We supply service robots to hotel chains and look after them on site. At night, one person often covers both the desk and room service. Our customers want a hotel delivery robot that takes drinks, meals and parcels from the desk to the room door, rides the lift by itself and returns to its dock.

It carries two orders in two closed bays. A guest may reach only their own order, and the bays must stay locked if power fails. The robot works among people, children and luggage left on the floor. It must see obstacles low down, notice stairs, feel contact at both ends and carry an emergency stop. A standing guest uses its touch screen. Our technicians must be able to change a battery, a wheel or a scuffed outer panel on site with hand tools.

The hotels' docks charge a 25.6 V battery at 6 A. Their contacts will be made to suit the robot.

| Target | Value |
|---|---|
| Volume | 2,000 a year |
| Each bay | at least 20 litres, 10 kg |
| Floor of the upper bay | at least 550 mm up |
| Spilled drink held in each bay, on level ground | 330 ml |
| Turning circle on the spot | at most 700 mm |
| Height | at most 1,100 mm |
| Mass, empty | at most 55 kg |
| Speed | 1.2 m/s |
| Stop from full speed, level and laden | within 0.8 m |
| Ramp, laden | 5 degrees |
| Lift sill or threshold | 15 mm |
| Run time at 60 W average | 8 h |
| Recharge from empty | within 4 h |
| Room needed in front to open a bay | at most 100 mm |
| Time to open a bay | at most 4 s |
| Force on a trapped hand | at most 75 N |
| Surroundings | indoors, wiped down daily |

---

**What the corridor asks of the drive**

I plan on 50 kg empty and 70 kg laden. Three cases size the drive, with rolling resistance taken as 1.5 % of the weight:

- Ramp: 70 × 9.81 × sin 5° + 10 = 70 N, or 70 × 0.0825 / 2 = 2.9 N m at each of two 165 mm wheels.
- Stop: at 1.2 m/s², 1.2² / (2 × 1.2) = 0.6 m. It takes 84 N, or 3.5 N m a wheel.
- Start at the same rate: 94 N, or 3.9 N m for one second.

A 6.5 inch hub servo rated at 3.5 N m, with a 10 N m peak, covers all three without a reducer. The peak is kept for starts and sills.

**Layout: two bays in a 700 mm circle**

| Choice | Alternative | Why it loses |
|---|---|---|
| Bays one above the other | Side by side | Two 278 mm liners and the same 71 mm of works on each side make 698 mm of width and a circle of about 800 mm |
| Drive wheels in the middle, four casters | Drive wheels 165 mm behind the middle | The far corner then sweeps a circle of about 890 mm |
| Doors that slide up and down | Hinged doors | A door over a 278 mm bay swings out far more than 100 mm |
| | Doors that slide sideways | Only 71 mm of body lies beside the bay, so the door would stick out by about 200 mm |
| Lidars in a slot between base and tower | Lidar on top | It would scan at 1 m and miss luggage |

The bumper, 430 x 504 mm with R75 corners, is the widest part. With its 3 mm of play it turns in 606 mm.

**Keeping six wheels on an uneven floor**

Four swivel casters without springs carry the frame, so the drive wheels must be sprung or they would lose grip over a dip. Each hub motor is clamped in a milled carrier that slides 12 mm up and down on two ground posts. Two springs of 2.9 N/mm, compressed 19 mm, give 110 N. With the module's own weight, a tyre carries about 145 N.

At full droop this falls to about 76 N. At friction 0.6 the pair then grips with 2 × 76 × 0.6 = 91 N, against the 84 N of a stop. Friction in the bushes can take a quarter of this grip and leave 68 N, which stops the robot in 70 × 1.2² / (2 × 68) = 0.74 m; a stop over a dip is still to be tested.

The tyre stands 47.5 mm outside the posts, so its load tilts the carrier by 6.9 N m. The carrier is 63.5 mm tall, which puts its bushes 53.5 mm apart and keeps their side load to 129 N. At friction 0.14 that costs a quarter of the tyre's load. A shorter carrier would lose more.

About 200 N remains on the casters when empty. I estimate that all four stay down up to 1.7 m/s², still to be tested.

Sills hit the casters hardest. I estimate 1.2 kN at 0.8 m/s, so the robot slows to that speed and the caster bridges are 3.42 mm S355. The lowest rim stands 22 mm up, 7 mm above a 15 mm sill.

**Doors that lock each other out**

The upper door opens downward and the lower one upward, each by 290 mm, so an open door stands in front of the other bay's shut door or behind it, and only one opens at a time. The lower door runs 15 mm further in. The upper door's rails sit on the outer faces of the front posts and the lower door's on the inner faces, so the two pass.

A worm gear motor of 1 N m and 60 rpm turns a 20-tooth T5 pulley, 100 mm a turn:

- Speed is 100 mm/s, so a door takes 2.9 s.
- Pull is 1 / 0.0159 = 63 N at 0.8 A. Limiting the current to 0.7 A caps it at 55 N, and the controller reverses at 40 N.
- The worm holds the door without power.

The belt pulls at one side only, so the S355 brackets must take the racking, which is to be tested.

**Seeing, feeling and stopping**

The robot travels with its doors trailing. The main lidar looks out of the rear slot, a small one out of the front slot, and a depth camera looks down ahead. The lidars scan about 235 mm up. Lower things only the camera sees, from 0.8 m ahead; a sensor for nearer ones is to be worked out. A cliff sensor sits at each end, 60 mm ahead of the leading casters' tread. The bumper trips a switch at either end of its stroke.

The stop button makes the wheels brake, then cuts power to wheels and doors after 1 s. Relays short the motor windings, so on a ramp the robot creeps but can't run away. So each wheel needs a spring-applied brake for the slope's 60 N: 60 × 0.0825 / 2 = 2.5 N m, which adds mass. Carrier and shell strap leave no room beside the hub, so the brake must come built into the hub servo, whose fit is still to be checked.

**Pieces and processes**

| Pieces | Material | Process | What it asks of the shape |
|---|---|---|---|
| Shells, doors, cap, sill, bay liners | ABS | injection moulding | 3 mm walls, 0.6 to 1 degree of draft |
| Spill trays | PP | thermoforming | 10 degree sides |
| Bottom plate | S235, 4.76 mm | laser, tapped | flat; it is the datum |
| Deck, floor, roof, shelves, bulkhead | 5052-H32, 1.9 to 3.04 mm | laser, bending | square flanges |
| Caster bridges, door brackets | S355 | laser, bending | inside radii of 6.5 and 2.3 mm |
| Drive channels, battery holders | DC01 | laser, bending | common gauges |
| Tower posts | 6063-T6 | extrusion, sawn | one section with screw ports |
| Wheel carriers, axle clamps | 6061-T6 | milling | two set-ups |
| Guide posts, idler pins | stainless 303 | turning; posts also ground | plain rounds |
| Risers | S235 box section | sawing | stock size |

At 2,000 robots a year moulds are worthwhile. One side shell fits both sides and one liner both bays, so each of those tools makes 4,000 parts. The posts use 4 × 0.671 × 2,000 = 5,400 m of extrusion a year, enough for a section of their own.

**Bought parts, power and cables**

Hub servos, casters, rails, belts, door motors, battery, computers, screen and sensors are bought. A radio in the head calls the lift; what the hotels' lifts need for it must be asked. The battery is 25.6 V, 20 Ah: 512 Wh / 60 W = 8.5 h, and 20 / 6 = 3.3 h to charge. Two bars at the rear meet the dock. Diodes keep them dead elsewhere.

One trunk climbs from the base through grommets in 30 mm holes and up a rear post to the roof. The wheel leads have a free loop for the suspension. No cable rides on a door.

**Building and servicing it**

The base is built upward from the bottom plate and closed by the deck. The tower is built on the bench and bolted on with six M6 screws. Doors and liners follow, then the shells.

Each base shell comes off with four screws. Behind the front one, two more free the battery's keeper, and the pack slides out. A wheel's clamp is undone from below, through holes in the bottom plate. With both base shells, the bumper and the strap outside the wheel off, and its leads untied and unplugged, the wheel slides out sideways. The rear shell has four screws, and each side shell two more behind it.

**Check against the brief**

| Target | Verdict |
|---|---|
| 2,000 a year | met by the processes chosen |
| Bay, 20 litres | met, 22 litres (266 × 260 × 327 mm, less the spill tray) |
| Bay, 10 kg | to be tested on the shelves |
| Upper bay floor | met, 652 mm against at least 550 |
| Spill, 330 ml | met in the tray, about 0.5 litre (8.3 mm mean depth × 210 × 284 mm); beside it the tray stop, a dam 6 mm high right across the liner's floor, keeps back about 45 ml (2 × 73 mm² × 307 mm), where a stop as wide as the mat would leave 38 mm open on each side; how much splashes there is to be tested |
| Turning circle | met, 606 of 700 mm |
| Height | met, 1,002 of 1,100 mm |
| Touch screen | within a standing guest's reach, 989 mm up and tilted 8 degrees toward the door side |
| Mass | to be weighed; 50 kg estimated, which leaves 5 kg for the wheel brakes and the contact strip |
| Speed | met, 1.2 m/s at 139 rpm |
| Stop | to be tested; 0.6 m calculated |
| Ramp | met, 2.9 of 3.5 N m |
| Sill | to be tested, at 0.8 m/s or less; the wheels rise only 12 mm, so on 15 mm they lift the frame by 3 mm and it can rock: whether that calls for longer travel is to be tested |
| Run time | to be tested; 8.5 h leaves little for ageing, and below 94 % of its capacity the pack must be replaced |
| Recharge | not yet shown: 3.3 h at 6 A when switched off and 20 / (6 - 10 / 25.6) = 3.6 h when on, of 4 h, but the taper at the end comes on top and is to be tested; all but the 10 W screen computer sleep in the dock, for with the 32 W of computers, screen and lidars on it would take 20 / (6 - 32 / 25.6) = 4.2 h |
| Room in front | met, none needed |
| Opening time | met, 2.9 of 4 s |
| Trapped hand | to be tested; a door that moves down adds its weight to the 55 N |
| Indoors, wiped daily | to be tested with the hotels' cleaners |

These weak spots remain:

- The bumper feels nothing square on a side or above 30 mm, so the other sensors must stop the robot at speed. A contact strip round the base shells must feel legs and luggage on all sides; its height is to be tested. A table top would still meet the tower unfelt, and only the depth camera can find it.
- The cliff sensors look only 60 mm ahead of the casters' tread, against a stop of 0.6 m, so at speed the depth camera must find stairs. A second, independent sensor must watch the floor beyond that stop and brake the wheels itself; its place and range are to be worked out.
- Backward travel is held to 0.3 m/s.
- The doors' release button lies behind a cover held only by magnets, where any guest can reach it; the cover needs a lock.
- The lower bay's floor is only 288 mm up, and the stop button 163 mm, so people must stoop for both. The stop button must move up to the cap, within a standing person's reach; its place beside the screen and its cable up the tower are to be worked out.
- With no power at all, freeing a door means taking off the rear shell and a side shell. A hand caught then stays caught, so a moving door must back off on stored energy; the size of the store and what switches it are to be worked out.

Seven needs are therefore missed: the wheel brakes, the contact strip, the sensor for low things close ahead, the second floor sensor, a stop button within reach, the doors' stored energy and the cover's lock. The model that follows has none of these yet, and all of them hold up its release.

design.py (build123d, millimetres) builds the pieces and their assembly, and ends with product, the parts list, where each made piece names the folder of its shop programs. Its other words: bodies: what moves as one, the first standing still; joins: how the copies of a body hold; joints: a tree, each at 0 in the pose drawn; stops: copies that meet at the end of a range; couples: gears, screws, belts and cables; rolls: how it runs on the floor; springs: their two ends; order: each copy with the way it comes from, and how far; show: about six seconds of the product at work; along: threaded on before the wire is fixed; bends: pressed aside as the other moves; carries: the load of its use; yearly: how many are made in a year; spec: the ratings, loads, sizes and flows of such a product; drives: what moves each axis; tools: tool points with their payload; harnesses: wires and cables with their ends, holds and runs, cut to length. Part 1 of 4:

FILE: design.py
"""Hotel delivery robot: two bays behind sliding doors, on a base with two sprung hub motors and four casters."""

import math
from functools import cache

from build123d import *


X, Y, Z = Vector(1, 0, 0), Vector(0, 1, 0), Vector(0, 0, 1)
SIDES = (1, -1)
ON_BASE = (Align.CENTER, Align.CENTER, Align.MIN)
HANGING = (Align.CENTER, Align.CENTER, Align.MAX)

# Body
WIDTH, LENGTH, CORNER, BASE_CORNER = 420, 490, 70, 80
FRONT = -LENGTH / 2
WALL, SEAM, LIP = 3, 1, 11
DRAFT, LOW_DRAFT = 1, 0.6
SIDE_END = 175  # the side shells reach this far to front and rear
TOWER_Z, CAP_Z, RIM_Z = 250, 918.5, 970

# Cap and screen
RIM_ROUND = 5
RAMP, RAMP_START, CREST_Y, HUMP_END = 8, -228, 10, 222
HUMP_FOOT, HUMP_LEAN, CREST_ROUND, HUMP_ROUND = 170, 35, 120, 8
SCREEN_Y = -96
GLASS, GLASS_T, GLASS_R = (260, 166), 1.8, 8
LIT, LCD, LCD_T = (217, 136), (230, 146), 6  # 10.1 inch panel, 16:10
TAPE, TAPE_WINDOW, TAPE_T = ((GLASS[0] - 1, GLASS[1] - 1), GLASS_R), ((LCD[0] + 3, LCD[1] + 3), 3), 1
SCREEN = Location((0, SCREEN_Y, RIM_Z + (SCREEN_Y - RAMP_START) * math.tan(math.radians(RAMP))), (RAMP, 0, 0))
CAP_HOOKS, CAP_SCREWS, CAP_SLIDE = [(-131, -203), (131, -203)], [(-132, 205), (132, 205)], 11

# Doors and sill
DOOR_GAP, DOOR_TRAVEL = 2, 290
UPPER_Z, UPPER_ROUND = (573, 938), 20
LOWER_Z, LOWER_ROUND = (284.5, 594), 6
LOWER_WIDTH, LOWER_STEP, LOWER_CORNER = 368, 15, 55
DOOR_END = -SIDE_END - DOOR_GAP
APRON_X = (143, 203)  # the upper door's apron, beside the liner
SLIT_X = 194  # inner edge of the side shell's front lip
SILL_EDGE_Z, SILL_TOP_Z, SILL_BEVEL, SWEEP = 273, 282, 13, 22
SILL_SCREWS = [(-100, -200), (100, -200)]

# Base shells
SKIRT_Z, TUCK_Z, TUCK_ROUND = 33, 61, 70
BASE_BULGE = 0.9  # the halves widen toward their seam
SLOT_Z, SLOT_ROUND = 224, 60
FRONT_SLOT_END, REAR_SLOT_END = 140, 10
LIGHT_Z, LIGHT_H, LIGHT_SLANT, DIFFUSER_RIM = 172, 20, 40, 1.3
LIGHT_ENDS = Vector(80, FRONT, LIGHT_Z), Vector(WIDTH / 2 - 1, -180, LIGHT_Z)
LIGHT_PLANE = Plane((LIGHT_ENDS[0] + LIGHT_ENDS[1]) / 2, x_dir=X.rotate(Axis.Z, LIGHT_SLANT), z_dir=(-Y).rotate(Axis.Z, LIGHT_SLANT))
LIGHT = Location(LIGHT_PLANE)
STOP_Z, STOP_DISH, STOP_DEEP, STOP_WALL = 163, (60, 54), 16, 2.4  # the dish leaves 16 or more for a finger all round the head
BEZEL_D, BEZEL_T, STOP_HEAD, STOP_PROUD = 48, 2, 24, 4
STOP_HOLE, STOP_KEY, STOP_TABS = 16.2, (1.7, 17.9), (7, 8, 34)  # IEC 60947-5-1 panel hole, 16 mm, with its key recess
SONAR_Z, SONAR_X, SONAR_D, SONAR_EARS = 201, 13, 13, 28
CREASE, CREASE_DEEP = [(70, 158), (36, 112)], 1  # it runs from light to light under the stop button
ROCKER_AT, ROCKER_WELL, ROCKER_HOLE = (158, -231, 51), (28, 14), (19.2, 7)
SEAM_SCREWS = [(12, 69), (12, 184)]  # from the seam, height; the upper ones lie under the deck
LUGS, LUG_T, LUG_LAP, LUG_PLAY, HEEL_Z = [(0, 130), (118, 22), (-118, 22)], 2.4, 3.5, 0.3, 31  # middle, width
NOSE_RIBS, NOSE_RIB = (-110, -45, 45, 110), (1.8, 10)
BOSS_Y = FRONT + 12  # tips of the short bosses
LIGHT_BOARD_AT, LIGHT_BOARD, LIGHT_HOLES = (130, -218), (96, 52), [(-36, -21), (4, 21)]
CHARGE_Z, CHARGE_BAR, CHARGE_EARS, CHARGE_EYES, CHARGE_T = (78, 108), (70, 14), 44, 54, 1.9
VENT, VENT_PITCH, VENT_COUNT = (3.5, 40), 9, 9

# Slot liner and lidars
LINER_TOP, LINER_INSET = 220.5, 6
LINER_CORE = [(-195, -143), (195, -143), (195, 24), (66, 100), (-66, 100), (-195, 24)]
LINER_SCREWS = [(-120, -180), (120, -180), (-140, 150), (140, 150)]
MAIN_LIDAR_Y, MAIN_LIDAR_D, MAIN_LIDAR_HOLES = 150, 76, 44
FRONT_LIDAR_Y, FRONT_LIDAR_D, FRONT_LIDAR_HOLES = -180, 48, 26
LIDAR_H, LIDAR_SOCKET = 38, 4

# Rear shell and service panel
PANEL_Y, PANEL_WIDTH, PANEL_BOTTOM = 212, 220, 705
HATCH_Z, HATCH, HATCH_MAGNETS, HATCH_LEDGE, FINGER_NOTCH = 810, (160, 54), 66, 3, (24, 19)
CAMERA_Z, CAMERA, CAMERA_WINDOW, CAMERA_HOLES = 874, (90, 25, 24), (108, 32), 45
# The camera faces the way of travel: it sees the floor from 0.8 m ahead, and up to the robot's own height from there on
CAMERA_TILT, CAMERA_FOLD_Z, CAMERA_TAB = 20, 906, (66, 28)
CAMERA_FOLD = Location((0, PANEL_Y, CAMERA_FOLD_Z), (-CAMERA_TILT, 0, 0))
SPEAKER_Z, SPEAKER_HOLES = 742, 42
BUTTON_X, BUTTON_D, BUTTON_L = 38, 19, 24
REAR_SCREW_X, REAR_WELL, REAR_FLOAT = 90, 13, 4  # the shell hangs on its upper screws and floats on the lower

# Sheet gauges
THIN, MEDIUM, STOUT, THICK = 1.52, 1.9, 2.28, 3.04
CLEAR = {2: 2.4, 3: 3.4, 4: 4.5, 5: 5.5, 6: 6.6}
CLINCH_HOLE = {3: 4.2, 4: 5.4, 5: 6.4, 6: 8.7}
PILOT = {2.9: 2.4, 3.5: 2.9, 4.8: 4.1}  # for thread-forming screws
HOOK_PLAY = 0.3  # under the head of a screw that slides into a keyhole
PCB_T, PCB_R, STANDOFF_H = 1.6, 2, 10
VOLTS = 25.6

# Chassis
PLATE_TOP, PLATE_T, PLATE_INSET = 35, 4.76, 11
PLATE_Z = PLATE_TOP - PLATE_T
GUIDE_D, GUIDE_L, GUIDE_THREAD, GUIDE_DRILL = 11.96, 167.5, 14, 18
DECK_Z = PLATE_TOP + GUIDE_L
DECK_TOP = DECK_Z + THICK
DECK = (396, 420, 60)
RISER, RISER_WALL, RISER_BOLTS = (150, 25.4, 44.45), 2, 120
RISERS = [Location((100, -60, DECK_TOP), (0, 0, 90)), Location((-100, -60, DECK_TOP), (0, 0, 90)), Location((0, 74, DECK_TOP))]
TOWER_BOLTS = [tuple((riser * Pos(s * RISER_BOLTS / 2, 0)).position)[:2] for riser in RISERS for s in SIDES]
TRUNK_HOLE, GROMMET_HOLE = (50, 10), 30
CLIP_D, CLIP_T, CLIP_REACH, MOUNT_H = 7.5, 1.2, 12, 4.6
STRAP_X, STRAP_WIDTH, STRAP_FOOT = 207.7, 40, 189
SEAM_X = STRAP_X + WALL + 0.08  # outer face of the base shells at their screws

# Wheels and suspension
WHEEL_D, TYRE_W, RIM_D, TRACK = 165, 45, 124, 340
AXLE_Z = WHEEL_D / 2
AXLE_D, AXLE_FLATS, AXLE_END, AXLE_SHOULDER, JOURNAL_D = 16, 14, 67, 30, 17
LEAD_HOLE, LEAD_HOLE_Z = 7, -6  # three phase leads and eight sensor wires pass into the axle
BOUNCE = 12
CARRIER, CARRIER_Z, CARRIER_R = (35, 116, 63.5), 77, 5  # so tall that the overhung wheel loses only a quarter of its load in the bushes
CARRIER_X = TRACK / 2 - AXLE_SHOULDER - CARRIER[0] / 2
CARRIER_TOP = CARRIER_Z + CARRIER[2]
SEAT_DEEP = AXLE_Z + AXLE_FLATS / 2 - CARRIER_Z
GUIDE_Y, BUSH_D, LEAD_IN = 45, 14, 0.5
CLAMP, CLAMP_SCREWS, CLAMP_THREAD, CLAMP_DRILL = (35, 76, 13.5), (18, 32), 14, 18
GUIDES = [(s * CARRIER_X, y) for s in SIDES for y in (-GUIDE_Y, GUIDE_Y)]
PILLARS = [(s * x, y) for x, y in ((68, -122), (108, 98)) for s in SIDES]  # the board tray slides out between the rear two
BUFFER_D, BUFFER_H, BUFFER_POST = 20, 15, 35
SPRING_D, SPRING_WIRE, SPRING_COILS, SPRING_FREE = 19.5, 2.2, 16, 80
SPRING_L = DECK_Z - CARRIER_TOP - 1

# Casters
CASTER_D, CASTER_W, CASTER_H, TRAIL, CASTER_HOLES, CASTER_OPENING = 75, 24, 97, 18, 40, 116
CASTER_T = 2.5
CASTERS = [(x, y) for y in (-165, 165) for x in (125, -125)]
BRIDGES = [Location((x, y, PLATE_TOP), (0, 0, -45 if x * y > 0 else 45)) for x, y in CASTERS]
BRIDGE, BRIDGE_T, BRIDGE_BEND, BRIDGE_FEET, BRIDGE_CHAMFER = (168, 56), 3.42, 6.5, (155, 20), 15

# Bumper
BUMPER, BUMPER_Z, BUMPER_T, BUMPER_TRAVEL = (430, 504, 75), 22, 3.5, 3  # it leads the body all round by more than its travel
BUMPER_OPENING, BUMPER_TONGUE = (368, 454, 58), (124, 35)
SHOULDER_D, SHOULDER_L = 5, 4
BUMPER_TOP = PLATE_Z - SHOULDER_L + BUMPER_T
BUMPER_GUIDES = [(x, y) for x in (-44, 44) for y in (-216, 216)] + [(x, y) for x in (-192, 192) for y in (-98, 98)]
BUMPER_SPRINGS, BUMPER_PINS = [(12, -207), (-12, 207)], [(-14.5, -222), (14.5, 222)]
SPRING_COVER, COVER_HOLES = (14, 44), 34
RETURN_D, RETURN_WIRE, RETURN_COILS, RETURN_L, RETURN_FREE, RETURN_Z = 7, 0.7, 10, 22, 26, 30.5
SWITCH, SWITCH_HOLES, SWITCH_TABS, LEVER_TIP = (19.8, 10.2, 6.4), 9.5, (8, 9.3), (7, 11)
BUMPER_SWITCHES = [Location((-8, -208.3, PLATE_TOP), (0, 0, 180)), Location((8, 208.3, PLATE_TOP))]  # pressed 2.5 at the end of travel

# Cliff sensors, one at each end, 60 ahead of the leading casters' tread
CLIFFS, CLIFF_HOLES, CLIFF_EAR, CLIFF_EYE, CLIFF_BODY = [(29, -207), (-29, 207)], 37, 1.6, (8, 26), (13, 29, 7)

# Battery and base electronics
BATTERY, BATTERY_Z = (110, 260, 88), PLATE_TOP + THIN
BATTERY_STRAP_Y, BATTERY_SCREW_X, BATTERY_STRAP_W = 92, 70, 24
KEEPER_W, KEEPER_LIP, KEEPER_SCREWS = 36, 22, [(9, -154), (-9, -154)]
PAD, PAD_R, PAD_SQUEEZE = (32, 16, 4), 3, 1.2
PAD_GAP = PAD[2] - PAD_SQUEEZE
TRAY_POST = 100
TRAY_Z = PLATE_TOP + TRAY_POST
TRAY_TOP = TRAY_Z + STOUT
TRAY_WIDTH, TRAY_Y = 196, (-150, 205)
LEAD_NOTCH = (80, -62)
TRAY_POSTS = [(x, y) for x in (-88, 88) for y in (-98, 98)]
BASE_BOARD, BASE_BOARD_Y = (120, 150), -72
BASE_BOARD_HOLES = [(x, y) for x in (-55, 55) for y in (-70, 0, 70)]
DRIVER, DRIVER_Y, DRIVER_HOLES = (124, 76, 24), 48, (136, 50)
COMPUTER, COMPUTER_Y, COMPUTER_HOLES = (104, 76, 36), 143, (80, 88)
FAN, FAN_T, FAN_HOLES, FAN_Z = 50, 10, 40, 172

# Tower frame
FLOOR_Z = DECK_TOP + RISER[2]
FLOOR_TOP = FLOOR_Z + THICK
POST, POST_L, POST_WING, POST_PORTS, POST_THREAD = (20, 30), 671, (35, 2.5), 20, 14
POST_X, POST_Y = 168, (-160, 135.5)
POSTS = [(s * POST_X, y) for y in POST_Y for s in SIDES]
UPRIGHT_FLOAT = 2  # slots let the channels and rear posts stand where the shelves and the bulkhead put them
MID_Z, ROOF_Z = FLOOR_TOP + POST_L / 2, FLOOR_TOP + POST_L
ROOF_TOP = ROOF_Z + STOUT
FRAME_X, FRAME_Y = 196.5, 233  # outer faces of the flanges that carry the shells
SHELL_H = CAP_Z - SEAM - TOWER_Z
SHELL_Z = TOWER_Z + SHELL_H / 2
SHELL_HOOK_Y, SHELL_SCREW_Y, SHELL_SCREW_UP, SHELL_SLIDE = -128, 162, 314, 8
SHELL_FLANGE, SHELL_FLANGE_Y = 330, 6
LOW_SCREW_Z, HIGH_SCREW_Z = SHELL_Z - SHELL_SCREW_UP, SHELL_Z + SHELL_SCREW_UP

# Bays
BAY, BAY_DEEP, BAY_ROUND = (278, 272), 330, 22
BAY_Y, BAY_Z = -217, (420.5, 785)
BULKHEAD_Y = POST_Y[1] - POST[1] / 2 + POST_WING[1]
BAY_SCREWS = (180, 120)
BAY_BOARD, BAY_BOARD_UP, BAY_BOARD_HOLES, BAY_WINDOW, LENS_T = (100, 24), 98, 90, (66, 16), 2
TONGUE_X, TONGUE_W = 80, 40
MAT, MAT_R, MAT_T = (196, 270), 12, 1
SPILL, SPILL_H, SPILL_SHEET, SPILL_T = (216, 290), 12, 1.5, 1.25  # the sheet thins as it is formed
TRAY_STOP, TRAY_STOP_T = (BAY[0], 12), 6  # right across the liner; one as wide as the mat would leave 38 open on each side

# Door drives
RAIL_L, RAIL_PITCH, RAIL_SCREWS = 330, 20, (-160, -80, 0, 80, 160)  # miniature rail 9
CARRIAGE, CARRIAGE_HOLES, RAIL_H = (39.9, 20), (16, 15), 10
DOOR_BUFFER_D = 10
DOOR_BUFFER_Z = (DOOR_TRAVEL + CARRIAGE[0] + DOOR_BUFFER_D) / 2
BRACKET_Y, BRACKET_L, BRACKET_BEND, BRACKET_HOLE, BRACKET_SCREWS = -185, 220, 2.3, 9.5, (-100, 0, 100)
UPPER_WEB_X = POST_X + POST[0] / 2 + RAIL_H
LOWER_WEB_X = POST_X - POST[0] / 2 - RAIL_H - THIN
UPPER_HANG_Z, LOWER_HANG_Z = MID_Z + DOOR_TRAVEL / 2, MID_Z - DOOR_TRAVEL / 2
CHANNEL, CHANNEL_Y, CHANNEL_SCREWS = (49, 42), -112, (22, 14)
SHELF_X, SHELF_SCREW_Y, SHELF_SCREW_UP = POST_X - CHANNEL[0] / 2, (-98, -80), 22
BELT_Y, BELT_W, BELT_PITCH, BELT_SPAN, TEETH = -127, 10, 5, 500, 20  # T5
PULLEY_D, BELT_BACK, TOOTH_H = 31, 1.1, 1.2
PAD_T, GRIP, GRIP_SCREWS = 3.42, (27, 36), 18
JAW, JAW_R, JAW_TEETH = (27, 32, 6.5), 1, 6
JAW_BED, JAW_GROOVE = (10.6, 1), (2.7, 2.3)  # width and depth
MOTOR_HOLES = [(x, y) for x in (-31, 9) for y in (-14, 14)]
GEARBOX_T = 35
IDLER_PLATE, NUT_PLATE = (50, 40), (15.5, 7)
END_SWITCH_X, SWITCH_SET, SWITCH_WAY, SWITCH_WAY_Z = 12.5, 3, 8, 203
END_SWITCH_Z = (DOOR_TRAVEL + GRIP[1]) / 2 + LEVER_TIP[1] - 2  # the lever is pressed 2 at the end of travel
PIN_COLLAR, PIN_JOURNAL, PIN_BORE, PIN_LEAD_IN = (10.5, 10), (7.98, 9.8), 5.2, 0.3

# Rests behind the side shells
RESTS = [(-100, POST_X + CHANNEL[0] / 2), (130, POST_X + POST[0] / 2)]  # y, and the face that each row bears on: drive channel, rear post
REST_D, REST_CORE, REST_PITCH, REST_PLAY = 10, 7, 150, 0.5

# Head electronics
HEAD_BOARD, HEAD_BOARD_Y = (130, 90), 62
HEAD_BOARD_HOLES = [(x, y) for x in (-60, 60) for y in (-40, 40)]
SCREEN_PC, SCREEN_PC_Y, SCREEN_PC_HOLES = (110, 76), -60, (102, 68)
RADIO, RADIO_AT, RADIO_HOLES = (30, 56), (-125, 60), 48
ROOF_HOLES = [(165, -45), (-165, -45), (165, 178), (-50, 155), (50, 155)]
PANEL_SCREWS = [(-85, 196), (85, 196)]
BOARD_Z, HEAD_Z = TRAY_Z + STANDOFF_H, ROOF_Z + STANDOFF_H


# ---------------------------------------------------------------- shared features

def tan(degrees):
    return math.tan(math.radians(degrees))


def at(point, way=Z, across=None):
    """A place whose z axis points along way, and whose x axis along across."""
    return Location(Plane(origin=point, z_dir=way, x_dir=across or (Y if abs(Vector(way).X) > 0.9 else X)))


def corners(pitch_x, pitch_y, x=0, y=0):
    return [(x + i * pitch_x / 2, y + j * pitch_y / 2) for i in SIDES for j in SIDES]


def block(place, size, radius, height, taper=0):
    """A rounded block that stands on a place and narrows by taper."""
    with BuildPart() as part:
        with BuildSketch(Plane(place)):
            RectangleRounded(*size, radius)
        extrude(amount=height, taper=taper)
    return part.part


def grown(size, by):
    return size[0] + 2 * by, size[1] + 2 * by


def peg(place, d, length, taper=LOW_DRAFT):
    """A drafted round whose small end lies at the place; it widens toward -z."""
    with BuildPart() as part:
        with Locations(place):
            Cone(d / 2 + length * tan(taper), d / 2, length, align=HANGING)
    return part.part


def boss(place, length, screw, within=None, gusset=0):
    """A cored boss for a thread-forming screw, with its tip at the place."""
    with BuildPart() as part:
        add(peg(place, 2 * screw, length))
        if gusset:
            add(block(place * Pos(0, 0, -length), (2.2, gusset), 0.7, length - 2, LOW_DRAFT))
        if within:
            add(within, mode=Mode.INTERSECT)
        with Locations(place):
            Cone(PILOT[screw] / 2 - length * tan(0.5), PILOT[screw] / 2, length, align=HANGING, mode=Mode.SUBTRACT)
    return part.part


def across_body(points, rounds=()):
    """A side outline (y, z) drawn right across the robot; rounds: (corner's number, radius)."""
    with BuildPart() as part:
        with BuildSketch(Plane.YZ) as side:
            Polygon(*points, align=None)
            for k, radius in rounds:
                fillet(side.vertices().sort_by_distance(points[k])[0], radius)
        extrude(amount=WIDTH, both=True)
    return part.part


def turned(points):
    """An outline (r, z) turned about z."""
    with BuildPart() as part:
        with BuildSketch(Plane.XZ):
            Polygon(*points, align=None)
        revolve(axis=Axis.Z)
    return part.part


def ring(outer, bore, z0, z1):
    return turned([(bore / 2, z0), (outer / 2, z0), (outer / 2, z1), (bore / 2, z1)])


def bent(plane, path, t, width, radius=None):
    """Sheet that lies to the left of a path of square corners; its inside radius is t unless another is given."""
    path, radius = [Vector(p) for p in path], radius or t
    ways = [(b - a).normalized() for a, b in zip(path, path[1:])]
    lefts = [Vector(), *(Z.cross(way) * t for way in ways), Vector()]
    other = [p + a + b for p, a, b in zip(path, lefts, lefts[1:])]
    with BuildPart() as part:
        with BuildSketch(plane) as section:
            Polygon(*path, *other[::-1], align=None)
            for k in range(1, len(path) - 1):
                inside, outside = (other[k], path[k]) if ways[k - 1].cross(ways[k]).Z > 0 else (path[k], other[k])
                fillet(section.vertices().sort_by_distance(outside)[0], radius + t)
                fillet(section.vertices().sort_by_distance(inside)[0], radius)
        extrude(amount=width / 2, both=True)
    return part.part


def flange(corner, out, up, width, height, t):
    """A flange with rounded tips. corner: the middle of its outside corner; the sheet ends 2 t short of it."""
    with BuildPart() as part:
        add(bent(Plane(corner, x_dir=out, z_dir=out.cross(up)), [(-3 * t, 0), (0, 0), (0, height)], t, width))
        fillet(part.edges().filter_by(Axis((0, 0, 0), out)).group_by(Axis((0, 0, 0), up))[-1], 4)
    return part.part


def holes(points, d, z=0, way=Z, reach=None):
    """Cuts round holes in the piece being built: right through, or reach to each side of the points."""
    with Locations(*[at(p if len(p) == 3 else (*p, z), way) for p in points]):
        Cylinder(d / 2, 2 * (reach or 2 * LENGTH), mode=Mode.SUBTRACT)


def slots(points, d, length, way=Z, along=X):
    """Cuts slots in which a screw at each point has that length of play."""
    with BuildPart() as slot:
        with BuildSketch():
            SlotCenterToCenter(length, d)
        extrude(amount=2 * LENGTH, both=True)
    add([at(p if len(p) == 3 else (*p, 0), way, along) * slot.part for p in points], mode=Mode.SUBTRACT)


def keyholes(points, screw, slide, way=Z):
    """Cuts keyholes: a screw's head enters slide behind its point, and is pushed forward."""
    with BuildPart() as keyhole:
        with BuildSketch():
            with Locations((slide / 2 - 0.5, 0)):
                SlotCenterToCenter(slide + 1, screw + 1)
            with Locations((slide, 0)):
                Circle(screw + 0.5)
        extrude(amount=WIDTH, both=True)
    add([at(point, way, Y) * keyhole.part for point in points], mode=Mode.SUBTRACT)


# ---------------------------------------------------------------- sockets and cable ties

UNITS = {"Battery": Pos(0, 0, BATTERY_Z), "Servo driver": Pos(0, DRIVER_Y, TRAY_TOP), "Navigation computer": Pos(0, COMPUTER_Y, TRAY_TOP),
         "Screen computer": Pos(0, SCREEN_PC_Y, HEAD_Z), "Elevator radio": Pos(*RADIO_AT, HEAD_Z), "Screen panel": SCREEN, "Sonar": at((0, BOSS_Y, SONAR_Z), -Y),
         "Depth camera": CAMERA_FOLD * at((0, 0, -16), Y)}
SOCKET_SIZE = {"XT60": (18, 11), "MR60": (22, 10), "JST XH 3": (9.9, 5.8), "JST XH 4": (12.4, 5.8), **{f"JST PH {n}": (2 * n + 2, 4.5) for n in (2, 3, 4, 5, 8)},
               "Micro-Fit 2x2": (9.6, 7.4), "RJ45": (16, 13.5), "USB-A": (14.5, 7), "USB-C": (9, 3.4), "U.FL": (2, 2)}
SOCKETS = {  # their mouths, in each unit's own frame
    "Battery": {"power": ("XT60", at((-30, -BATTERY[1] / 2 - 2, 55), -Y)), "data": ("JST XH 3", at((-27, -BATTERY[1] / 2 - 2, 76), -Y))},
    "Cliff sensor": {"data": ("JST PH 3", at((-CLIFF_BODY[0] / 2 - 1, 6, 4.5), -X))},
    "Servo driver": {"power": ("XT60", at((-36, -24, DRIVER[2] + 2))), "control": ("JST XH 4", at((0, -26, DRIVER[2] + 2))),
                     **{f"{side} {use}": (plug, at((42 * s, y, DRIVER[2] + 2))) for side, s in zip(("left", "right"), SIDES)
                        for use, plug, y in (("phases", "MR60", 4), ("sensors", "JST PH 8", 28))}},
    "Navigation computer": {name: (plug, at((s * (COMPUTER[0] / 2 + 2), y, 15), X * s))
                            for name, plug, s, y in (("power", "Micro-Fit 2x2", 1, 2), ("network", "RJ45", 1, 22), ("front lidar", "JST PH 4", -1, 2), ("main lidar", "JST PH 4", -1, 22))},
    "Screen computer": {**{name: (plug, at((s * (SCREEN_PC[0] / 2 + 1), y, PCB_T + SOCKET_SIZE[plug][1] / 2), X * s))
                           for name, plug, s, y in (("network", "RJ45", 1, 12), ("screen", "USB-C", 1, -14), ("camera", "USB-A", -1, 12), ("debug", "USB-A", -1, -12))},
                        "power": ("Micro-Fit 2x2", at((12, 33, PCB_T + 8))), "speaker": ("JST PH 2", at((-25, 33, PCB_T + 7))),
                        "wi-fi": ("U.FL", at((36, -22, PCB_T + 10.2), Z, Y)), "4G": ("U.FL", at((-36, -22, PCB_T + 10.2), Z, Y))},
    "Elevator radio": {"data": ("JST PH 5", at((0, -12, PCB_T + 7))), "aerial": ("U.FL", at((-7, 13, PCB_T + 6.5), Z, Y))},
    "Screen panel": {"data": ("USB-C", at((21, 50, -GLASS_T - LCD_T - 5), X))},
    "Sonar": {"data": ("JST PH 4", at((0, -4, -8), -Z))},
}
MOTOR_SOCKET = at((-98, 0, -GEARBOX_T), -Z, Y)
PLATE_TIES = [at((26, s * 174, PLATE_TOP)) for s in (-1, 1)]
TRAY_TIES = [at((s * 84, y, TRAY_TOP), Z, Y) for s in SIDES for y in (-10, 60, 122, 185)][:-1]
DECK_TIES = [at((-20, y, DECK_Z), -Z, Y) for y in (102, -20, -140)] + [at((92, 92, DECK_Z), -Z, Y)]
FLOOR_TIE = at((115, 135, FLOOR_TOP), Z, Vector(1, 2))
ROOF_TIES = [at((x, y, ROOF_TOP), Z, Y) for x, y in ((148, 0), (-148, 0), (132, 95), (118, -5), (-92, 65), (-92, 110))]
BULKHEAD_TIES = [at((x, BULKHEAD_Y + MEDIUM, z), Y, Z) for x, z in ((68, 866), (48, 730), (48, 615), (48, 560))]
FRONT_MOUNTS = [at((x, FRONT + WALL, z), Y, along) for x, z, along in ((0, 100, Z), (45, 126, X), (-45, 126, X), (116, 120, X))]
REAR_MOUNTS = [at((x, -FRONT - WALL, z), -Y, along) for x, z, along in ((-68, 142, Z), (40, 128, X))]
CHANNEL_TIES = [at((CHANNEL[0] / 2 - THIN, 32, z), -X, Z) for z in (290, 190, 55, -45, -140)]  # in the channel's frame


def socket_bodies(unit):
    return [block(place * Pos(0, 0, -8), SOCKET_SIZE[plug], 0.5, 8) for plug, place in SOCKETS[unit].values()]


def tie_bridges(places, origin=(0, 0, 0), wide=3.2):
    """Cuts two slots for a cable tie at each place, in a piece whose origin lies at that point."""
    with BuildPart() as bridge:
        with BuildSketch():
            with GridLocations(1, wide + 4.8, 1, 2):
                SlotOverall(8, wide)
        extrude(amount=-PLATE_T)
    add([Pos(-Vector(origin)) * place * bridge.part for place in places], mode=Mode.SUBTRACT)


# ---------------------------------------------------------------- shells; the front and rear ones are built facing -y

@cache
def tower_body(inset=0):
    return block(Pos(0, 0, SLOT_Z), grown((WIDTH, LENGTH), -inset), CORNER - inset, RIM_Z - SLOT_Z)


@cache
def lower_body(inset=0):
    return block(Pos(0, 0, SLOT_Z), grown((LOWER_WIDTH, LENGTH - 2 * LOWER_STEP), -inset), LOWER_CORNER - inset, RIM_Z - SLOT_Z)


def band(z0, z1, end, radius=0, past=0):
    """What lies between two heights in front of y = end, with draft toward the front."""
    lean, start = tan(LOW_DRAFT), FRONT - 10
    points = [(start, z0 + (end - start) * lean), (end + past, z0 - past * lean), (end + past, z1 + past * lean), (start, z1 - (end - start) * lean)]
    return across_body(points, [(1, radius), (2, radius)] if radius else ())


def wrap_panel(body, z0, z1, end, radius):
    """A panel round two corners of a body, with a stiffening lip along its top and bottom."""
    with BuildPart() as lips:
        add(body(WALL / 2))
        add(body(LIP), mode=Mode.SUBTRACT)
        add(band(z0, z1, end, past=-radius - 4), mode=Mode.INTERSECT)
        add(band(z0 + WALL, z1 - WALL, end), mode=Mode.SUBTRACT)
    with BuildPart() as panel:
        add(body())
        add(body(WALL), mode=Mode.SUBTRACT)
        add(band(z0, z1, end, radius), mode=Mode.INTERSECT)
        add(lips.part)
    return panel.part


def door_bosses(web_x, hang_z):
    return [at((s * (web_x + BRACKET_HOLE), BRACKET_Y, hang_z + z), Y) for s in SIDES for z in BRACKET_SCREWS]


def door(body, heights, radius, web_x, hang_z, gusset=0):
    with BuildPart() as part:
        add(wrap_panel(body, *heights, DOOR_END, radius))
        add([boss(place, 40, 4.8, body(WALL / 2), gusset) for place in door_bosses(web_x, hang_z)])
        for x in (-90, 0, 90):  # ribs
            add(block(at((x, body(WALL / 2).bounding_box().min.Y, sum(heights) / 2), Y), (1.8, heights[1] - heights[0] - 20), 0.6, 6, LOW_DRAFT))
    return part.part


def make_upper_door():
    """Its top lip runs on as an apron round the liner, so that the open door covers the works. The doors open one at a time."""
    (inner, outer), top, mouth = APRON_X, UPPER_Z[1], BAY_Y - DOOR_GAP
    half = [(inner, mouth), (inner + 0.5, DOOR_END - 1), (outer, DOOR_END - 1), (outer + 1, FRONT)]
    with BuildPart() as part:
        with BuildSketch(Plane.XY.offset(top)) as plan:
            Polygon(*half[::-1], *[(-x, y) for x, y in half], align=None)
            fillet([v for v in plan.vertices() if v.Y > FRONT + 1], 3)
        extrude(amount=-2 * WALL)
        add(tower_body(WALL / 2), mode=Mode.INTERSECT)
        add(band(*UPPER_Z, DOOR_END), mode=Mode.INTERSECT)
        add(band(UPPER_Z[0], top - WALL, DOOR_END), mode=Mode.SUBTRACT)
        add(door(tower_body, UPPER_Z, UPPER_ROUND, UPPER_WEB_X, UPPER_HANG_Z))
    return part.part


def make_lower_door():
    return door(lower_body, LOWER_Z, LOWER_ROUND, LOWER_WEB_X, LOWER_HANG_Z, gusset=30)  # its bosses are the longer


def side_body(inset=0):
    deep = WIDTH / 2 - SLIT_X
    with BuildPart() as body:
        add(block(Pos(0, 0, -deep), grown((2 * SIDE_END, SHELL_H), -inset), 4 - inset, deep - inset, DRAFT))
        fillet(body.edges().group_by(Axis.Z)[-1], 0.5 if inset else 1.5)
    return body.part


def make_side_shell():
    """Its face lies on z = 0 and its front edge at -x; turned over, it serves the other side."""
    rim, seat = 7, FRAME_X - WIDTH / 2
    with BuildPart() as shell:
        add(side_body())
        add(side_body(WALL), mode=Mode.SUBTRACT)
        with Locations((2 * WALL, 0, -rim)):  # only the front lip keeps the full depth
            Box(2 * SIDE_END, 2 * SHELL_H, 20, align=HANGING, mode=Mode.SUBTRACT)
        for tip in [(x, s * SHELL_SCREW_UP, seat) for x in (SHELL_HOOK_Y, SHELL_SCREW_Y) for s in SIDES]:  # bosses, cored 1 into the wall
            holes([tip], 5, reach=1 - seat - WALL)
            add(boss(at(tip, -Z), 1 - seat - WALL, 3.5))
        for x in (-100, 0, 100):  # ribs
            add(block(at((x, 0, -WALL), -Z), (1.8, SHELL_H - 80), 0.6, 5, LOW_DRAFT))
        for x, face in RESTS:  # hollow rests pass a hand's push to the uprights
            high = WIDTH / 2 - WALL - face - REST_PLAY
            for y in (-REST_PITCH, 0, REST_PITCH):
                add(peg(at((x, y, -WALL - high), -Z), REST_D, high))
                add(peg(at((x, y, -WALL)), REST_CORE, high), mode=Mode.SUBTRACT)
    return shell.part


def rear_wells():
    return [at((s * REAR_SCREW_X, -y, z), Y) for y, z in ((FRAME_Y, LOW_SCREW_Z), (PANEL_Y, HIGH_SCREW_Z)) for s in SIDES]


def rear_recesses():
    """Screw wells, and the seats of the camera window and the service cover."""
    return [*[peg(place * Pos(0, 0, -WALL), REAR_WELL, 40, DRAFT) for place in rear_wells()],
            block(at((0, FRONT + LENS_T, CAMERA_Z), -Y), grown(CAMERA_WINDOW, 3.2), 9.2, 5),
            block(at((0, FRONT - 1, HATCH_Z), Y), HATCH, 10, WALL + 1.2, DRAFT)]


def make_rear_shell():
    with BuildPart() as pads:
        add([peg(place, REAR_WELL + 5, 40, DRAFT) for place in rear_wells()])
        add(block(at((0, FRONT, CAMERA_Z), Y), grown(CAMERA_WINDOW, 6), 12, LENS_T + 2.4, DRAFT))
        add(block(at((0, FRONT, HATCH_Z), Y), grown(HATCH, 2.2), 12.2, WALL + 2.6, DRAFT))
        add(tower_body(WALL / 2), mode=Mode.INTERSECT)
    with BuildPart() as shell:
        add(wrap_panel(tower_body, TOWER_Z, CAP_Z - SEAM, -SIDE_END - SEAM, 0))
        add(pads.part)
        add(rear_recesses(), mode=Mode.SUBTRACT)
        screws = [tuple(place.position) for place in rear_wells()]
        slots(screws[:2], CLEAR[4], REAR_FLOAT, Y, Z)
        holes(screws[2:], CLEAR[4], way=Y)
        with BuildSketch(Plane.XZ):
            with Locations((0, HATCH_Z)):
                RectangleRounded(*grown(HATCH, -HATCH_LEDGE), 10 - HATCH_LEDGE)
            with Locations((0, CAMERA_Z)):
                RectangleRounded(*CAMERA_WINDOW, 6)
            with Locations((0, SPEAKER_Z)), GridLocations(VENT_PITCH, 1, 5, 1):  # speaker grille
                SlotOverall(VENT[1], VENT[0], rotation=90)
        extrude(amount=LENGTH, mode=Mode.SUBTRACT)
    return shell.part


def make_service_cover():
    """Its face lies on z = 0; its rim lies over the shell's ledge, and two posts carry magnets to the steel panel."""
    deep = LENGTH / 2 - PANEL_Y
    with BuildPart() as cover:
        add(block(Pos(0, 0, -WALL), grown(HATCH, -0.4), 9.6, WALL, DRAFT))
        slots([(0, -HATCH[1] / 2)], FINGER_NOTCH[0], 2 * FINGER_NOTCH[1] - FINGER_NOTCH[0], along=Y)
        for s in SIDES:
            tip = at((s * HATCH_MAGNETS, 0, 3 - deep), -Z)
            add(peg(tip, 8.5, deep - 3 - WALL))
            add(peg(at((s * HATCH_MAGNETS, 0, -WALL)), 4, deep), mode=Mode.SUBTRACT)
    return cover.part


@cache
def cap_body(inset=0):
    """The cap with its hump; with an inset, the room inside it."""
    low, crest = RIM_Z - 12, RIM_Z + (CREST_Y - RAMP_START) * tan(RAMP)
    foot = HUMP_FOOT + (RIM_Z - low) * tan(HUMP_LEAN) - inset / math.cos(math.radians(HUMP_LEAN))
    with BuildPart() as hump:
        add(across_body([(RAMP_START - 6, low), (HUMP_END + 6, low), (HUMP_END + 6, RIM_Z - 1 - inset), (CREST_Y, crest - inset),
                         (RAMP_START - 6, RIM_Z - 6 * tan(RAMP) - inset)], [(3, CREST_ROUND - inset)]))
        with BuildSketch(Plane.XZ):
            with Locations((0, low)):
                Trapezoid(2 * foot, 70, 90 - HUMP_LEAN, align=(Align.CENTER, Align.MIN))
        extrude(amount=LENGTH, both=True, mode=Mode.INTERSECT)
        fillet([e for e in hump.edges() if abs(e.center().X) > GLASS[0] / 2 and e.center().Z > RIM_Z], HUMP_ROUND - inset)
        add(block(Pos(0, 0, low + 10 - inset), grown((WIDTH, LENGTH), -8), CORNER - 8, 70), mode=Mode.INTERSECT)
    with BuildPart() as cap:
        add(block(Pos(0, 0, CAP_Z), grown((WIDTH, LENGTH), -inset), CORNER - inset, RIM_Z - CAP_Z - inset, DRAFT))
        fillet(cap.edges().group_by(Axis.Z)[-1], RIM_ROUND - inset)
        add(hump.part)
    return cap.part


def screen_recess():
    return block(SCREEN * at((0, 0, 1), -Z), grown(GLASS, 1), GLASS_R + 1, 1 + GLASS_T + TAPE_T, RAMP + 2)


def make_top_cap():
    sunk = GLASS_T + TAPE_T
    with BuildPart() as cap:
        add(cap_body())
        add(cap_body(WALL), mode=Mode.SUBTRACT)
        add(band(UPPER_Z[0], UPPER_Z[1] + DOOR_GAP, -SIDE_END, UPPER_ROUND + DOOR_GAP), mode=Mode.SUBTRACT)
        add(block(SCREEN * at((0, 0, -2), -Z), grown(GLASS, 3.4), GLASS_R + 3.4, sunk + 0.4, RAMP + 2))  # ledge under the glass
        add(screen_recess(), mode=Mode.SUBTRACT)
        add(block(SCREEN * Pos(0, 0, -sunk - WALL), grown(LCD, 1.2), 3, WALL + 1, RAMP + 2), mode=Mode.SUBTRACT)
        add([boss(at((x, y, ROOF_TOP), -Z), 50, 4.8, cap_body(WALL / 2)) for x, y in CAP_HOOKS + CAP_SCREWS])
    return cap.part


def make_screen_tape():
    with BuildPart() as tape:
        with BuildSketch():
            RectangleRounded(*TAPE[0], TAPE[1])
            RectangleRounded(*TAPE_WINDOW[0], TAPE_WINDOW[1], mode=Mode.SUBTRACT)
        extrude(amount=TAPE_T)
    return tape.part


@cache
def sill_body(inset=0):
    """The bevelled sill, whose ends sweep up to the side shells; with an inset, the room under it."""
    size, end = grown((WIDTH, LENGTH), -inset), -SIDE_END - SEAM / 2
    centre = (-SIDE_END - SWEEP - 0.5, SILL_EDGE_Z + 2 + SWEEP)
    with BuildPart() as ears:
        with BuildSketch(Plane.YZ):
            Polygon((FRONT + 20, SILL_EDGE_Z - 1 - inset), (0, SILL_EDGE_Z - 1 - inset), (0, centre[1] - 7 - inset), (centre[0], centre[1] - 7 - inset),
                    (centre[0], centre[1] - SWEEP - inset), align=None)
            with Locations(centre):
                Circle(SWEEP + inset, mode=Mode.SUBTRACT)
        extrude(amount=WIDTH, both=True)
        with BuildSketch(Plane.XZ):  # room for the lower door
            half = LOWER_WIDTH / 2 + DOOR_GAP + inset
            Polygon((-half, SILL_EDGE_Z - 10), (half, SILL_EDGE_Z - 10), (half + 1, SILL_EDGE_Z + 30), (-half - 1, SILL_EDGE_Z + 30), align=None)
        extrude(amount=LENGTH, both=True, mode=Mode.SUBTRACT)
    with BuildPart() as sill:
        add(block(Pos(0, 0, TOWER_Z), grown(size, 1), CORNER - inset + 1, SILL_TOP_Z - TOWER_Z - inset))
        chamfer(sill.edges().group_by(Axis.Z)[-1], SILL_BEVEL - inset * 0.7, (SILL_BEVEL - inset * 0.7) * 0.7, reference=sill.faces().sort_by(Axis.Z)[-1])
        add(ears.part)
        add(block(Pos(0, 0, TOWER_Z), size, CORNER - inset, 60, DRAFT), mode=Mode.INTERSECT)
        add(across_body([(FRONT - 5, TOWER_Z), (end + inset, TOWER_Z), (end + inset - 60 * tan(LOW_DRAFT), TOWER_Z + 60), (FRONT - 5, TOWER_Z + 60)]), mode=Mode.INTERSECT)
    return sill.part


def make_sill():
    with BuildPart() as sill:
        add(sill_body())
        add(sill_body(WALL), mode=Mode.SUBTRACT)
        add([boss(at((x, y, FLOOR_TOP), -Z), SILL_TOP_Z - WALL - FLOOR_TOP, 4.8) for x, y in SILL_SCREWS])
    return sill.part


@cache
def base_body(inset=0):
    """Half of the base, tucked in toward the floor."""
    half, lean = WIDTH / 2 + BASE_BULGE - inset, (LENGTH / 2 - inset) * tan(LOW_DRAFT)
    bottom, front = TUCK_Z - TUCK_ROUND + inset, FRONT + inset
    with BuildPart() as base:
        with BuildSketch(Plane.XY.offset(bottom)) as plan:
            Polygon((lean - half, front), (half - lean, front), (half + lean, -front), (-half - lean, -front), align=None)
            fillet(plan.vertices(), BASE_CORNER - inset)
        extrude(amount=TOWER_Z - bottom)
        fillet(base.edges().group_by(Axis.Z)[0], TUCK_ROUND - inset)
        add(band(SKIRT_Z - 1, TOWER_Z - SEAM / 2, -SEAM / 2), mode=Mode.INTERSECT)
    return base.part


def scan_slot(end, more=0):
    """The slot's side outline: its floor sweeps up and dies out at y = -end."""
    rise = TOWER_Z - SLOT_Z
    turn = -end - math.sqrt(2 * SLOT_ROUND * rise - rise ** 2) + SLOT_ROUND + more
    low = SLOT_Z - more
    return across_body([(FRONT - 5, low), (turn, low + (turn - FRONT + 5) * tan(LOW_DRAFT)), (turn, low + 100), (FRONT - 5, low + 100)], [(1, SLOT_ROUND + more)])


def light_window(more=0, taper=0):
    """The room of the right-hand light: a slot cut aslant across the corner."""
    with BuildPart() as window:
        with BuildSketch(LIGHT_PLANE.offset(-30)):
            SlotOverall((LIGHT_ENDS[1] - LIGHT_ENDS[0]).dot(LIGHT_PLANE.x_dir) + 2 * more, LIGHT_H + 2 * more)
        extrude(amount=70, taper=taper)
    return window.part


LIGHT_SIDES = [Location(), Location((0, 0, 2 * LIGHT_Z), (0, 180, 0))]
LIGHT_BOARDS = [side * at((*LIGHT_BOARD_AT, LIGHT_Z), -Y) * Pos(0, 0, -PCB_T) for side in LIGHT_SIDES]


def outer_window_halves():
    """The part of each window that looks to the side, and is formed from outside."""
    with BuildPart() as half:
        add(light_window())
        add(base_body(WALL), mode=Mode.SUBTRACT)
        split(bisect_by=Plane((WIDTH / 2 - BASE_CORNER, FRONT, 0), z_dir=(1, -0.1, 0)))
    return [side * half.part for side in LIGHT_SIDES]


def nose_bearings():
    """Lugs that lie on the bottom plate and butt against its edge, and ribs that butt against the slot liner: a blow on the nose passes the screws by."""
    edge, top = FRONT + PLATE_INSET, PLATE_TOP + LUG_PLAY + LUG_T
    with BuildPart() as lugs:
        for x, width in LUGS:
            add(block(at((x, edge - LUG_PLAY - WALL - 1, (top + HEEL_Z) / 2), Y), (width, top - HEEL_Z), 1, WALL + 1 + LUG_PLAY + LUG_LAP, DRAFT))
        add(across_body([(edge - LUG_PLAY, 0), (0, 0), (0, top), (edge + LUG_LAP, PLATE_TOP + 1), (edge + LUG_LAP - 1.5, PLATE_TOP + LUG_PLAY),
                         (edge - LUG_PLAY, PLATE_TOP + LUG_PLAY / 2)]), mode=Mode.SUBTRACT)
        add([block(at((x, FRONT + WALL, LINER_TOP + 2 - NOSE_RIB[1] / 2), Y), NOSE_RIB, 0.6, LINER_INSET - WALL - LUG_PLAY, DRAFT) for x in NOSE_RIBS])
    return lugs.part


def base_shell(slot_end):
    with BuildPart() as lip:
        add(base_body(WALL / 2))
        add(base_body(LIP), mode=Mode.SUBTRACT)
        add(scan_slot(slot_end, WALL), mode=Mode.INTERSECT)
    with BuildPart() as shell:
        add(base_body())
        add(base_body(WALL), mode=Mode.SUBTRACT)
        add([lip.part, nose_bearings()])
        add(scan_slot(slot_end), mode=Mode.SUBTRACT)
        add([side * light_window() for side in LIGHT_SIDES], mode=Mode.SUBTRACT)
        add([boss(board * at((x, y, PCB_T), -Z), 30, 2.9, base_body(WALL / 2)) for board in LIGHT_BOARDS for x, y in LIGHT_HOLES])
    return shell.part


def rocker_well():
    return block(at(ROCKER_AT, Y) * Pos(0, 0, -20), grown(ROCKER_WELL, 0.4), 4.4, 20, DRAFT)


def crease():
    with BuildPart() as groove:
        with BuildSketch(Plane.XZ.offset(-FRONT - CREASE_DEEP)):
            with BuildLine(mode=Mode.PRIVATE) as line:
                FilletPolyline(*[(-x, z) for x, z in CREASE], *CREASE[::-1], radius=30)
            SlotArc(line.wire(), 4)
        extrude(amount=2 * CREASE_DEEP)
    return groove.part


def stop_dish(more=0):
    mouth, floor = (d / 2 + more for d in STOP_DISH)
    with BuildPart() as dish:
        add(turned([(0, 0), (mouth, 0), (floor, STOP_DEEP + more), (0, STOP_DEEP + more)]))
        fillet(dish.edges().group_by(Axis.Z)[-1], 1.5 + more)
    return at((0, FRONT, STOP_Z), Y) * dish.part


def stop_hole():
    """The keyed hole that keeps the button's body from turning with its head."""
    with BuildPart() as hole:
        with BuildSketch():
            Circle(STOP_HOLE / 2)
            Rectangle(STOP_KEY[0], STOP_KEY[1] - STOP_HOLE / 2, align=(Align.CENTER, Align.MIN))
        extrude(amount=2 * STOP_DEEP, both=True)
    return hole.part


def front_base_moulding():
    with BuildPart() as pod:
        add(block(at(ROCKER_AT, Y) * Pos(0, 0, -20), grown(ROCKER_WELL, 2.4), 6.4, 22, DRAFT))
        add(base_body(WALL / 2), mode=Mode.INTERSECT)
    with BuildPart() as shell:
        add(base_shell(FRONT_SLOT_END))
        add([pod.part, stop_dish(STOP_WALL)])
        add([rocker_well(), crease(), stop_dish(), at((0, FRONT, STOP_Z), -Y) * stop_hole()], mode=Mode.SUBTRACT)
        with Locations(at(ROCKER_AT, Y)):
            Box(*ROCKER_HOLE, 10, mode=Mode.SUBTRACT)
        holes([(s * SONAR_X, FRONT, SONAR_Z) for s in SIDES], SONAR_D, way=Y)
        add([boss(at((s * SONAR_EARS, BOSS_Y, SONAR_Z), Y), BOSS_Y - FRONT - WALL, 2.9) for s in SIDES])
    return shell.part


def rear_base_moulding():
    with BuildPart() as shell:
        add(base_shell(REAR_SLOT_END))
        with BuildSketch(Plane.XZ):
            with Locations(*[(0, z) for z in CHARGE_Z]):
                RectangleRounded(*grown(CHARGE_BAR, 0.5), 1)
            with Locations((0, FAN_Z)), GridLocations(VENT_PITCH, 1, VENT_COUNT, 1):
                SlotOverall(VENT[1], VENT[0], rotation=90)
        extrude(amount=LENGTH, mode=Mode.SUBTRACT)
        add([boss(at((s * CHARGE_EARS, BOSS_Y, z), Y), BOSS_Y - FRONT - WALL, 2.9) for s in SIDES for z in CHARGE_Z])
    return shell.part


SEAM_HEADS = [at((s * SEAM_X, -y, z), X * s) for y, z in SEAM_SCREWS for s in SIDES]


def with_seam_holes(moulding):
    with BuildPart() as shell:
        add(moulding)
        holes([(0, -y, z) for y, z in SEAM_SCREWS], CLEAR[4], way=X)
    return shell.part


def make_front_base_shell():
    return with_seam_holes(front_base_moulding())


def make_rear_base_shell():
    return with_seam_holes(rear_base_moulding())


def behind_diffuser():
    return LIGHT.inverse() * base_body(WALL + DIFFUSER_RIM)


def make_diffuser():
    """Its z axis points out through the window."""
    with BuildPart() as rim:  # bonded behind the wall
        add(LIGHT.inverse() * base_body(WALL + 0.05))
        add(LIGHT.inverse() * light_window(4), mode=Mode.INTERSECT)
    with BuildPart() as lens:
        add(LIGHT.inverse() * base_body())
        add(LIGHT.inverse() * light_window(-0.1, LOW_DRAFT), mode=Mode.INTERSECT)
        add(rim.part)
        add(behind_diffuser(), mode=Mode.SUBTRACT)
    return lens.part


def make_stop_bezel():
    """The collar behind the stop button; its back lies on z = 0, and the button's nut clamps it to the floor of the dish."""
    r, t = BEZEL_D / 2, BEZEL_T
    with BuildPart() as bezel:
        add(turned([(0, 0), (r, 0), (r - 0.2, t + 1), (r - 1.6, t + 1), (r - 2.6, t), (0, t)]))
        add(stop_hole(), mode=Mode.SUBTRACT)
    return bezel.part


def liner_island(inset):
    with BuildPart() as island:
        with BuildSketch(Plane.XY.offset(LINER_TOP - WALL)) as plan:
            Polygon(*LINER_CORE, align=None)
            fillet(plan.vertices(), 12)
            if inset:
                offset(amount=-inset)
        extrude(amount=FLOOR_Z - LINER_TOP - 0.5, taper=DRAFT)
    return island.part


def liner_wells():
    return [peg(at((x, y, DECK_TOP + WALL), -Z), 10, 12, DRAFT) for x, y in LINER_SCREWS]


def make_slot_liner():
    """The floor of both slots, with a wall that hides the risers and leaves the lidars their view."""
    with BuildPart() as liner:
        add(block(Pos(0, 0, LINER_TOP - WALL), grown((WIDTH, LENGTH), -LINER_INSET), BASE_CORNER - LINER_INSET, WALL, DRAFT))
        add(liner_island(0))
        add(liner_island(WALL), mode=Mode.SUBTRACT)
        add([peg(at((x, y, DECK_TOP), -Z), 15, LINER_TOP - WALL - DECK_TOP, DRAFT) for x, y in LINER_SCREWS])
        add(liner_wells(), mode=Mode.SUBTRACT)
        holes(LINER_SCREWS, CLEAR[4])
        holes([(0, MAIN_LIDAR_Y)], MAIN_LIDAR_D + 3)
        holes([(0, FRONT_LIDAR_Y)], FRONT_LIDAR_D + 3)
    return liner.part


def spring_pockets():
    deep = BUMPER_TOP - RETURN_Z + RETURN_D / 2
    return [block(at((x, y, BUMPER_TOP), -Z), (RETURN_D + 0.6, RETURN_L + 0.1), 0.4, deep, LOW_DRAFT) for x, y in BUMPER_SPRINGS]


def bumper_body():
    with BuildPart() as body:
        add(block(Pos(0, 0, BUMPER_Z), BUMPER[:2], BUMPER[2], BUMPER_TOP - BUMPER_Z, 3))
        fillet(body.edges().group_by(Axis.Z)[-1], 3)
    return body.part

def make_bumper():
    """The dark rim under the skirt; it slides to front and rear on eight shoulder screws."""
    size, radius, high = BUMPER[:2], BUMPER[2], BUMPER_TOP - BUMPER_Z
    with BuildPart() as bumper:
        add(bumper_body())
        add(block(Pos(0, 0, BUMPER_Z), grown(size, -WALL), radius - WALL, high - BUMPER_T, 3), mode=Mode.SUBTRACT)
        with BuildSketch() as opening:
            RectangleRounded(*BUMPER_OPENING)
            Rectangle(TRACK + TYRE_W + 7, WHEEL_D)
            with GridLocations(1, BUMPER_OPENING[1], 1, 2):
                Rectangle(BUMPER_TONGUE[0], 2 * BUMPER_TONGUE[1], mode=Mode.SUBTRACT)
            fillet([v for v in opening.vertices() if abs(v.X) < 70], 5)
            with Locations(*CLIFFS):
                RectangleRounded(CLIFF_EYE[0] + 5, CLIFF_EYE[1] + 2 * BUMPER_TRAVEL + 8, 3)
        extrude(amount=PLATE_TOP, mode=Mode.SUBTRACT)
        with BuildSketch():
            with Locations(*BUMPER_GUIDES):
                SlotOverall(SHOULDER_D + 2 * BUMPER_TRAVEL, SHOULDER_D + 1.2, rotation=90)
        extrude(amount=PLATE_TOP, mode=Mode.SUBTRACT)
        add([block(at((x, y, BUMPER_TOP - 1), -Z), (RETURN_D + 5, RETURN_L + 5), 2.5, 5.6, DRAFT) for x, y in BUMPER_SPRINGS])
        add(spring_pockets(), mode=Mode.SUBTRACT)
        add([peg(Pos(x, y, BUMPER_TOP + 12), 4.5, 12) for x, y in BUMPER_PINS])  # these press the switches
    return bumper.part


# ---------------------------------------------------------------- chassis

BRIDGE_SCREWS = [tuple((bridge * Pos(x, y)).position)[:2] for bridge in BRIDGES for x, y in corners(*BRIDGE_FEET)]
CASTER_SCREWS = [p for bridge in BRIDGES for p in sorted((tuple((bridge * Pos(x, y)).position)[:2] for x, y in corners(CASTER_HOLES, CASTER_HOLES)), key=lambda p: p[1])]
BATTERY_SCREWS = [(s * BATTERY_SCREW_X, BATTERY_STRAP_Y) for s in SIDES]
COVER_SCREWS = [(x, y + s * COVER_HOLES / 2) for x, y in BUMPER_SPRINGS for s in SIDES]
CLIFF_SCREWS = [(x, y + s * CLIFF_HOLES / 2) for x, y in CLIFFS for s in SIDES]
STRAP_SCREWS = corners(2 * STRAP_FOOT, 2 * SEAM_SCREWS[0][0])
LIDAR_SCREWS = corners(MAIN_LIDAR_HOLES, MAIN_LIDAR_HOLES, y=MAIN_LIDAR_Y) + corners(FRONT_LIDAR_HOLES, FRONT_LIDAR_HOLES, y=FRONT_LIDAR_Y)
BUFFERS = [(s * CARRIER_X, 0) for s in SIDES]
AXLE_SCREWS = [p for x, _ in BUFFERS for p in corners(*CLAMP_SCREWS, x)]
BASE_BOARD_POSTS = [(x, y + BASE_BOARD_Y) for x, y in BASE_BOARD_HOLES]
UNIT_SCREWS = corners(*DRIVER_HOLES, y=DRIVER_Y) + corners(*COMPUTER_HOLES, y=COMPUTER_Y)
FAN_SCREWS = [(x, TRAY_Y[1], z) for x, z in corners(FAN_HOLES, FAN_HOLES, y=FAN_Z)]


def switch_screws(switches):
    return [switch * Pos(s * SWITCH_HOLES / 2, 0, SWITCH[2]) for switch in switches for s in SIDES]


def make_bottom_plate():
    with BuildPart() as plate:
        with BuildSketch() as plan:
            RectangleRounded(*grown((WIDTH, LENGTH), -PLATE_INSET), BASE_CORNER - PLATE_INSET)
            with Locations(*[(s * WIDTH / 2, 0) for s in SIDES]):  # wheel cut-outs
                RectangleRounded(WIDTH - TRACK + TYRE_W + 10, WHEEL_D + 3, 8, mode=Mode.SUBTRACT)
            fillet([v for v in plan.vertices() if abs(v.X) > TRACK / 2 and abs(v.Y) < WHEEL_D * 0.6], 4)
            with Locations(*BUMPER_SPRINGS):
                Rectangle(RETURN_D + 1, RETURN_L, mode=Mode.SUBTRACT)
            with Locations(*CLIFFS):
                RectangleRounded(*grown(CLIFF_EYE, 0.5), 2, mode=Mode.SUBTRACT)
            with Locations(*BUMPER_PINS):
                SlotCenterToCenter(2 * BUMPER_TRAVEL, 6.5, rotation=90, mode=Mode.SUBTRACT)
        extrude(amount=PLATE_T)
        holes(CASTERS, CASTER_OPENING)
        holes(GUIDES + PILLARS, CLEAR[6])
        holes(BUFFERS, CLINCH_HOLE[6])
        holes(AXLE_SCREWS, 11)  # a wheel's clamp is undone through these
        holes(BRIDGE_SCREWS + TRAY_POSTS + BUMPER_GUIDES + BATTERY_SCREWS + KEEPER_SCREWS, 4)
        holes(COVER_SCREWS + CLIFF_SCREWS, 3)
        tie_bridges(PLATE_TIES, Z * PLATE_Z, 5)
        holes([tuple(place.position) for place in switch_screws(BUMPER_SWITCHES)], 2)
    return plate.part


def make_caster_bridge():
    span, high, end = CASTER_OPENING / 2, CASTER_H - PLATE_TOP, BRIDGE[0] / 2
    with BuildPart() as bridge:
        add(bent(Plane.XZ, [(-end, 0), (-span, 0), (-span, high), (span, high), (span, 0), (end, 0)], BRIDGE_T, BRIDGE[1], BRIDGE_BEND))
        chamfer([e for e in bridge.edges().filter_by(Axis.Z) if abs(e.center().X) > end - 1], BRIDGE_CHAMFER)
        holes(corners(*BRIDGE_FEET), CLEAR[4])
        holes(corners(CASTER_HOLES, CASTER_HOLES), CLINCH_HOLE[5])  # the caster is screwed on from below
    return bridge.part


def make_guide_post():
    with BuildPart() as post:
        Cylinder(GUIDE_D / 2, GUIDE_L, align=ON_BASE)  # 0.04 play in the 12 mm bushes
        chamfer(post.edges().filter_by(GeomType.CIRCLE), LEAD_IN)
        bore = turned([(0, 0), (3, 0), (3, GUIDE_THREAD), (2.5, GUIDE_THREAD), (2.5, GUIDE_DRILL), (0, GUIDE_DRILL + 1.5)])
        add([bore, at((0, 0, GUIDE_L), -Z) * bore], mode=Mode.SUBTRACT)
    return post.part


def make_wheel_carrier():
    """Its clamp face lies on z = 0 and looks up here; in the robot it looks down."""
    with BuildPart() as carrier:
        with BuildSketch():
            RectangleRounded(*CARRIER[:2], CARRIER_R)
        extrude(amount=-CARRIER[2])
        Box(2 * CARRIER[0], AXLE_D, SEAT_DEEP, align=HANGING, mode=Mode.SUBTRACT)  # axle seat, 16 H8
        r, deep = BUSH_D / 2, CARRIER[2]
        with Locations((0, GUIDE_Y), (0, -GUIDE_Y)):  # bush seats, 14 H7
            add(turned([(0, 0), (r + LEAD_IN, 0), (r, -LEAD_IN), (r, LEAD_IN - deep), (r + LEAD_IN, -deep), (0, -deep)]), mode=Mode.SUBTRACT)
        with Locations(*corners(*CLAMP_SCREWS)):
            add(turned([(0, 0), (3, 0), (3, -CLAMP_THREAD), (2.5, -CLAMP_THREAD), (2.5, -CLAMP_DRILL), (0, -CLAMP_DRILL - 1.5)]), mode=Mode.SUBTRACT)
    return carrier.part
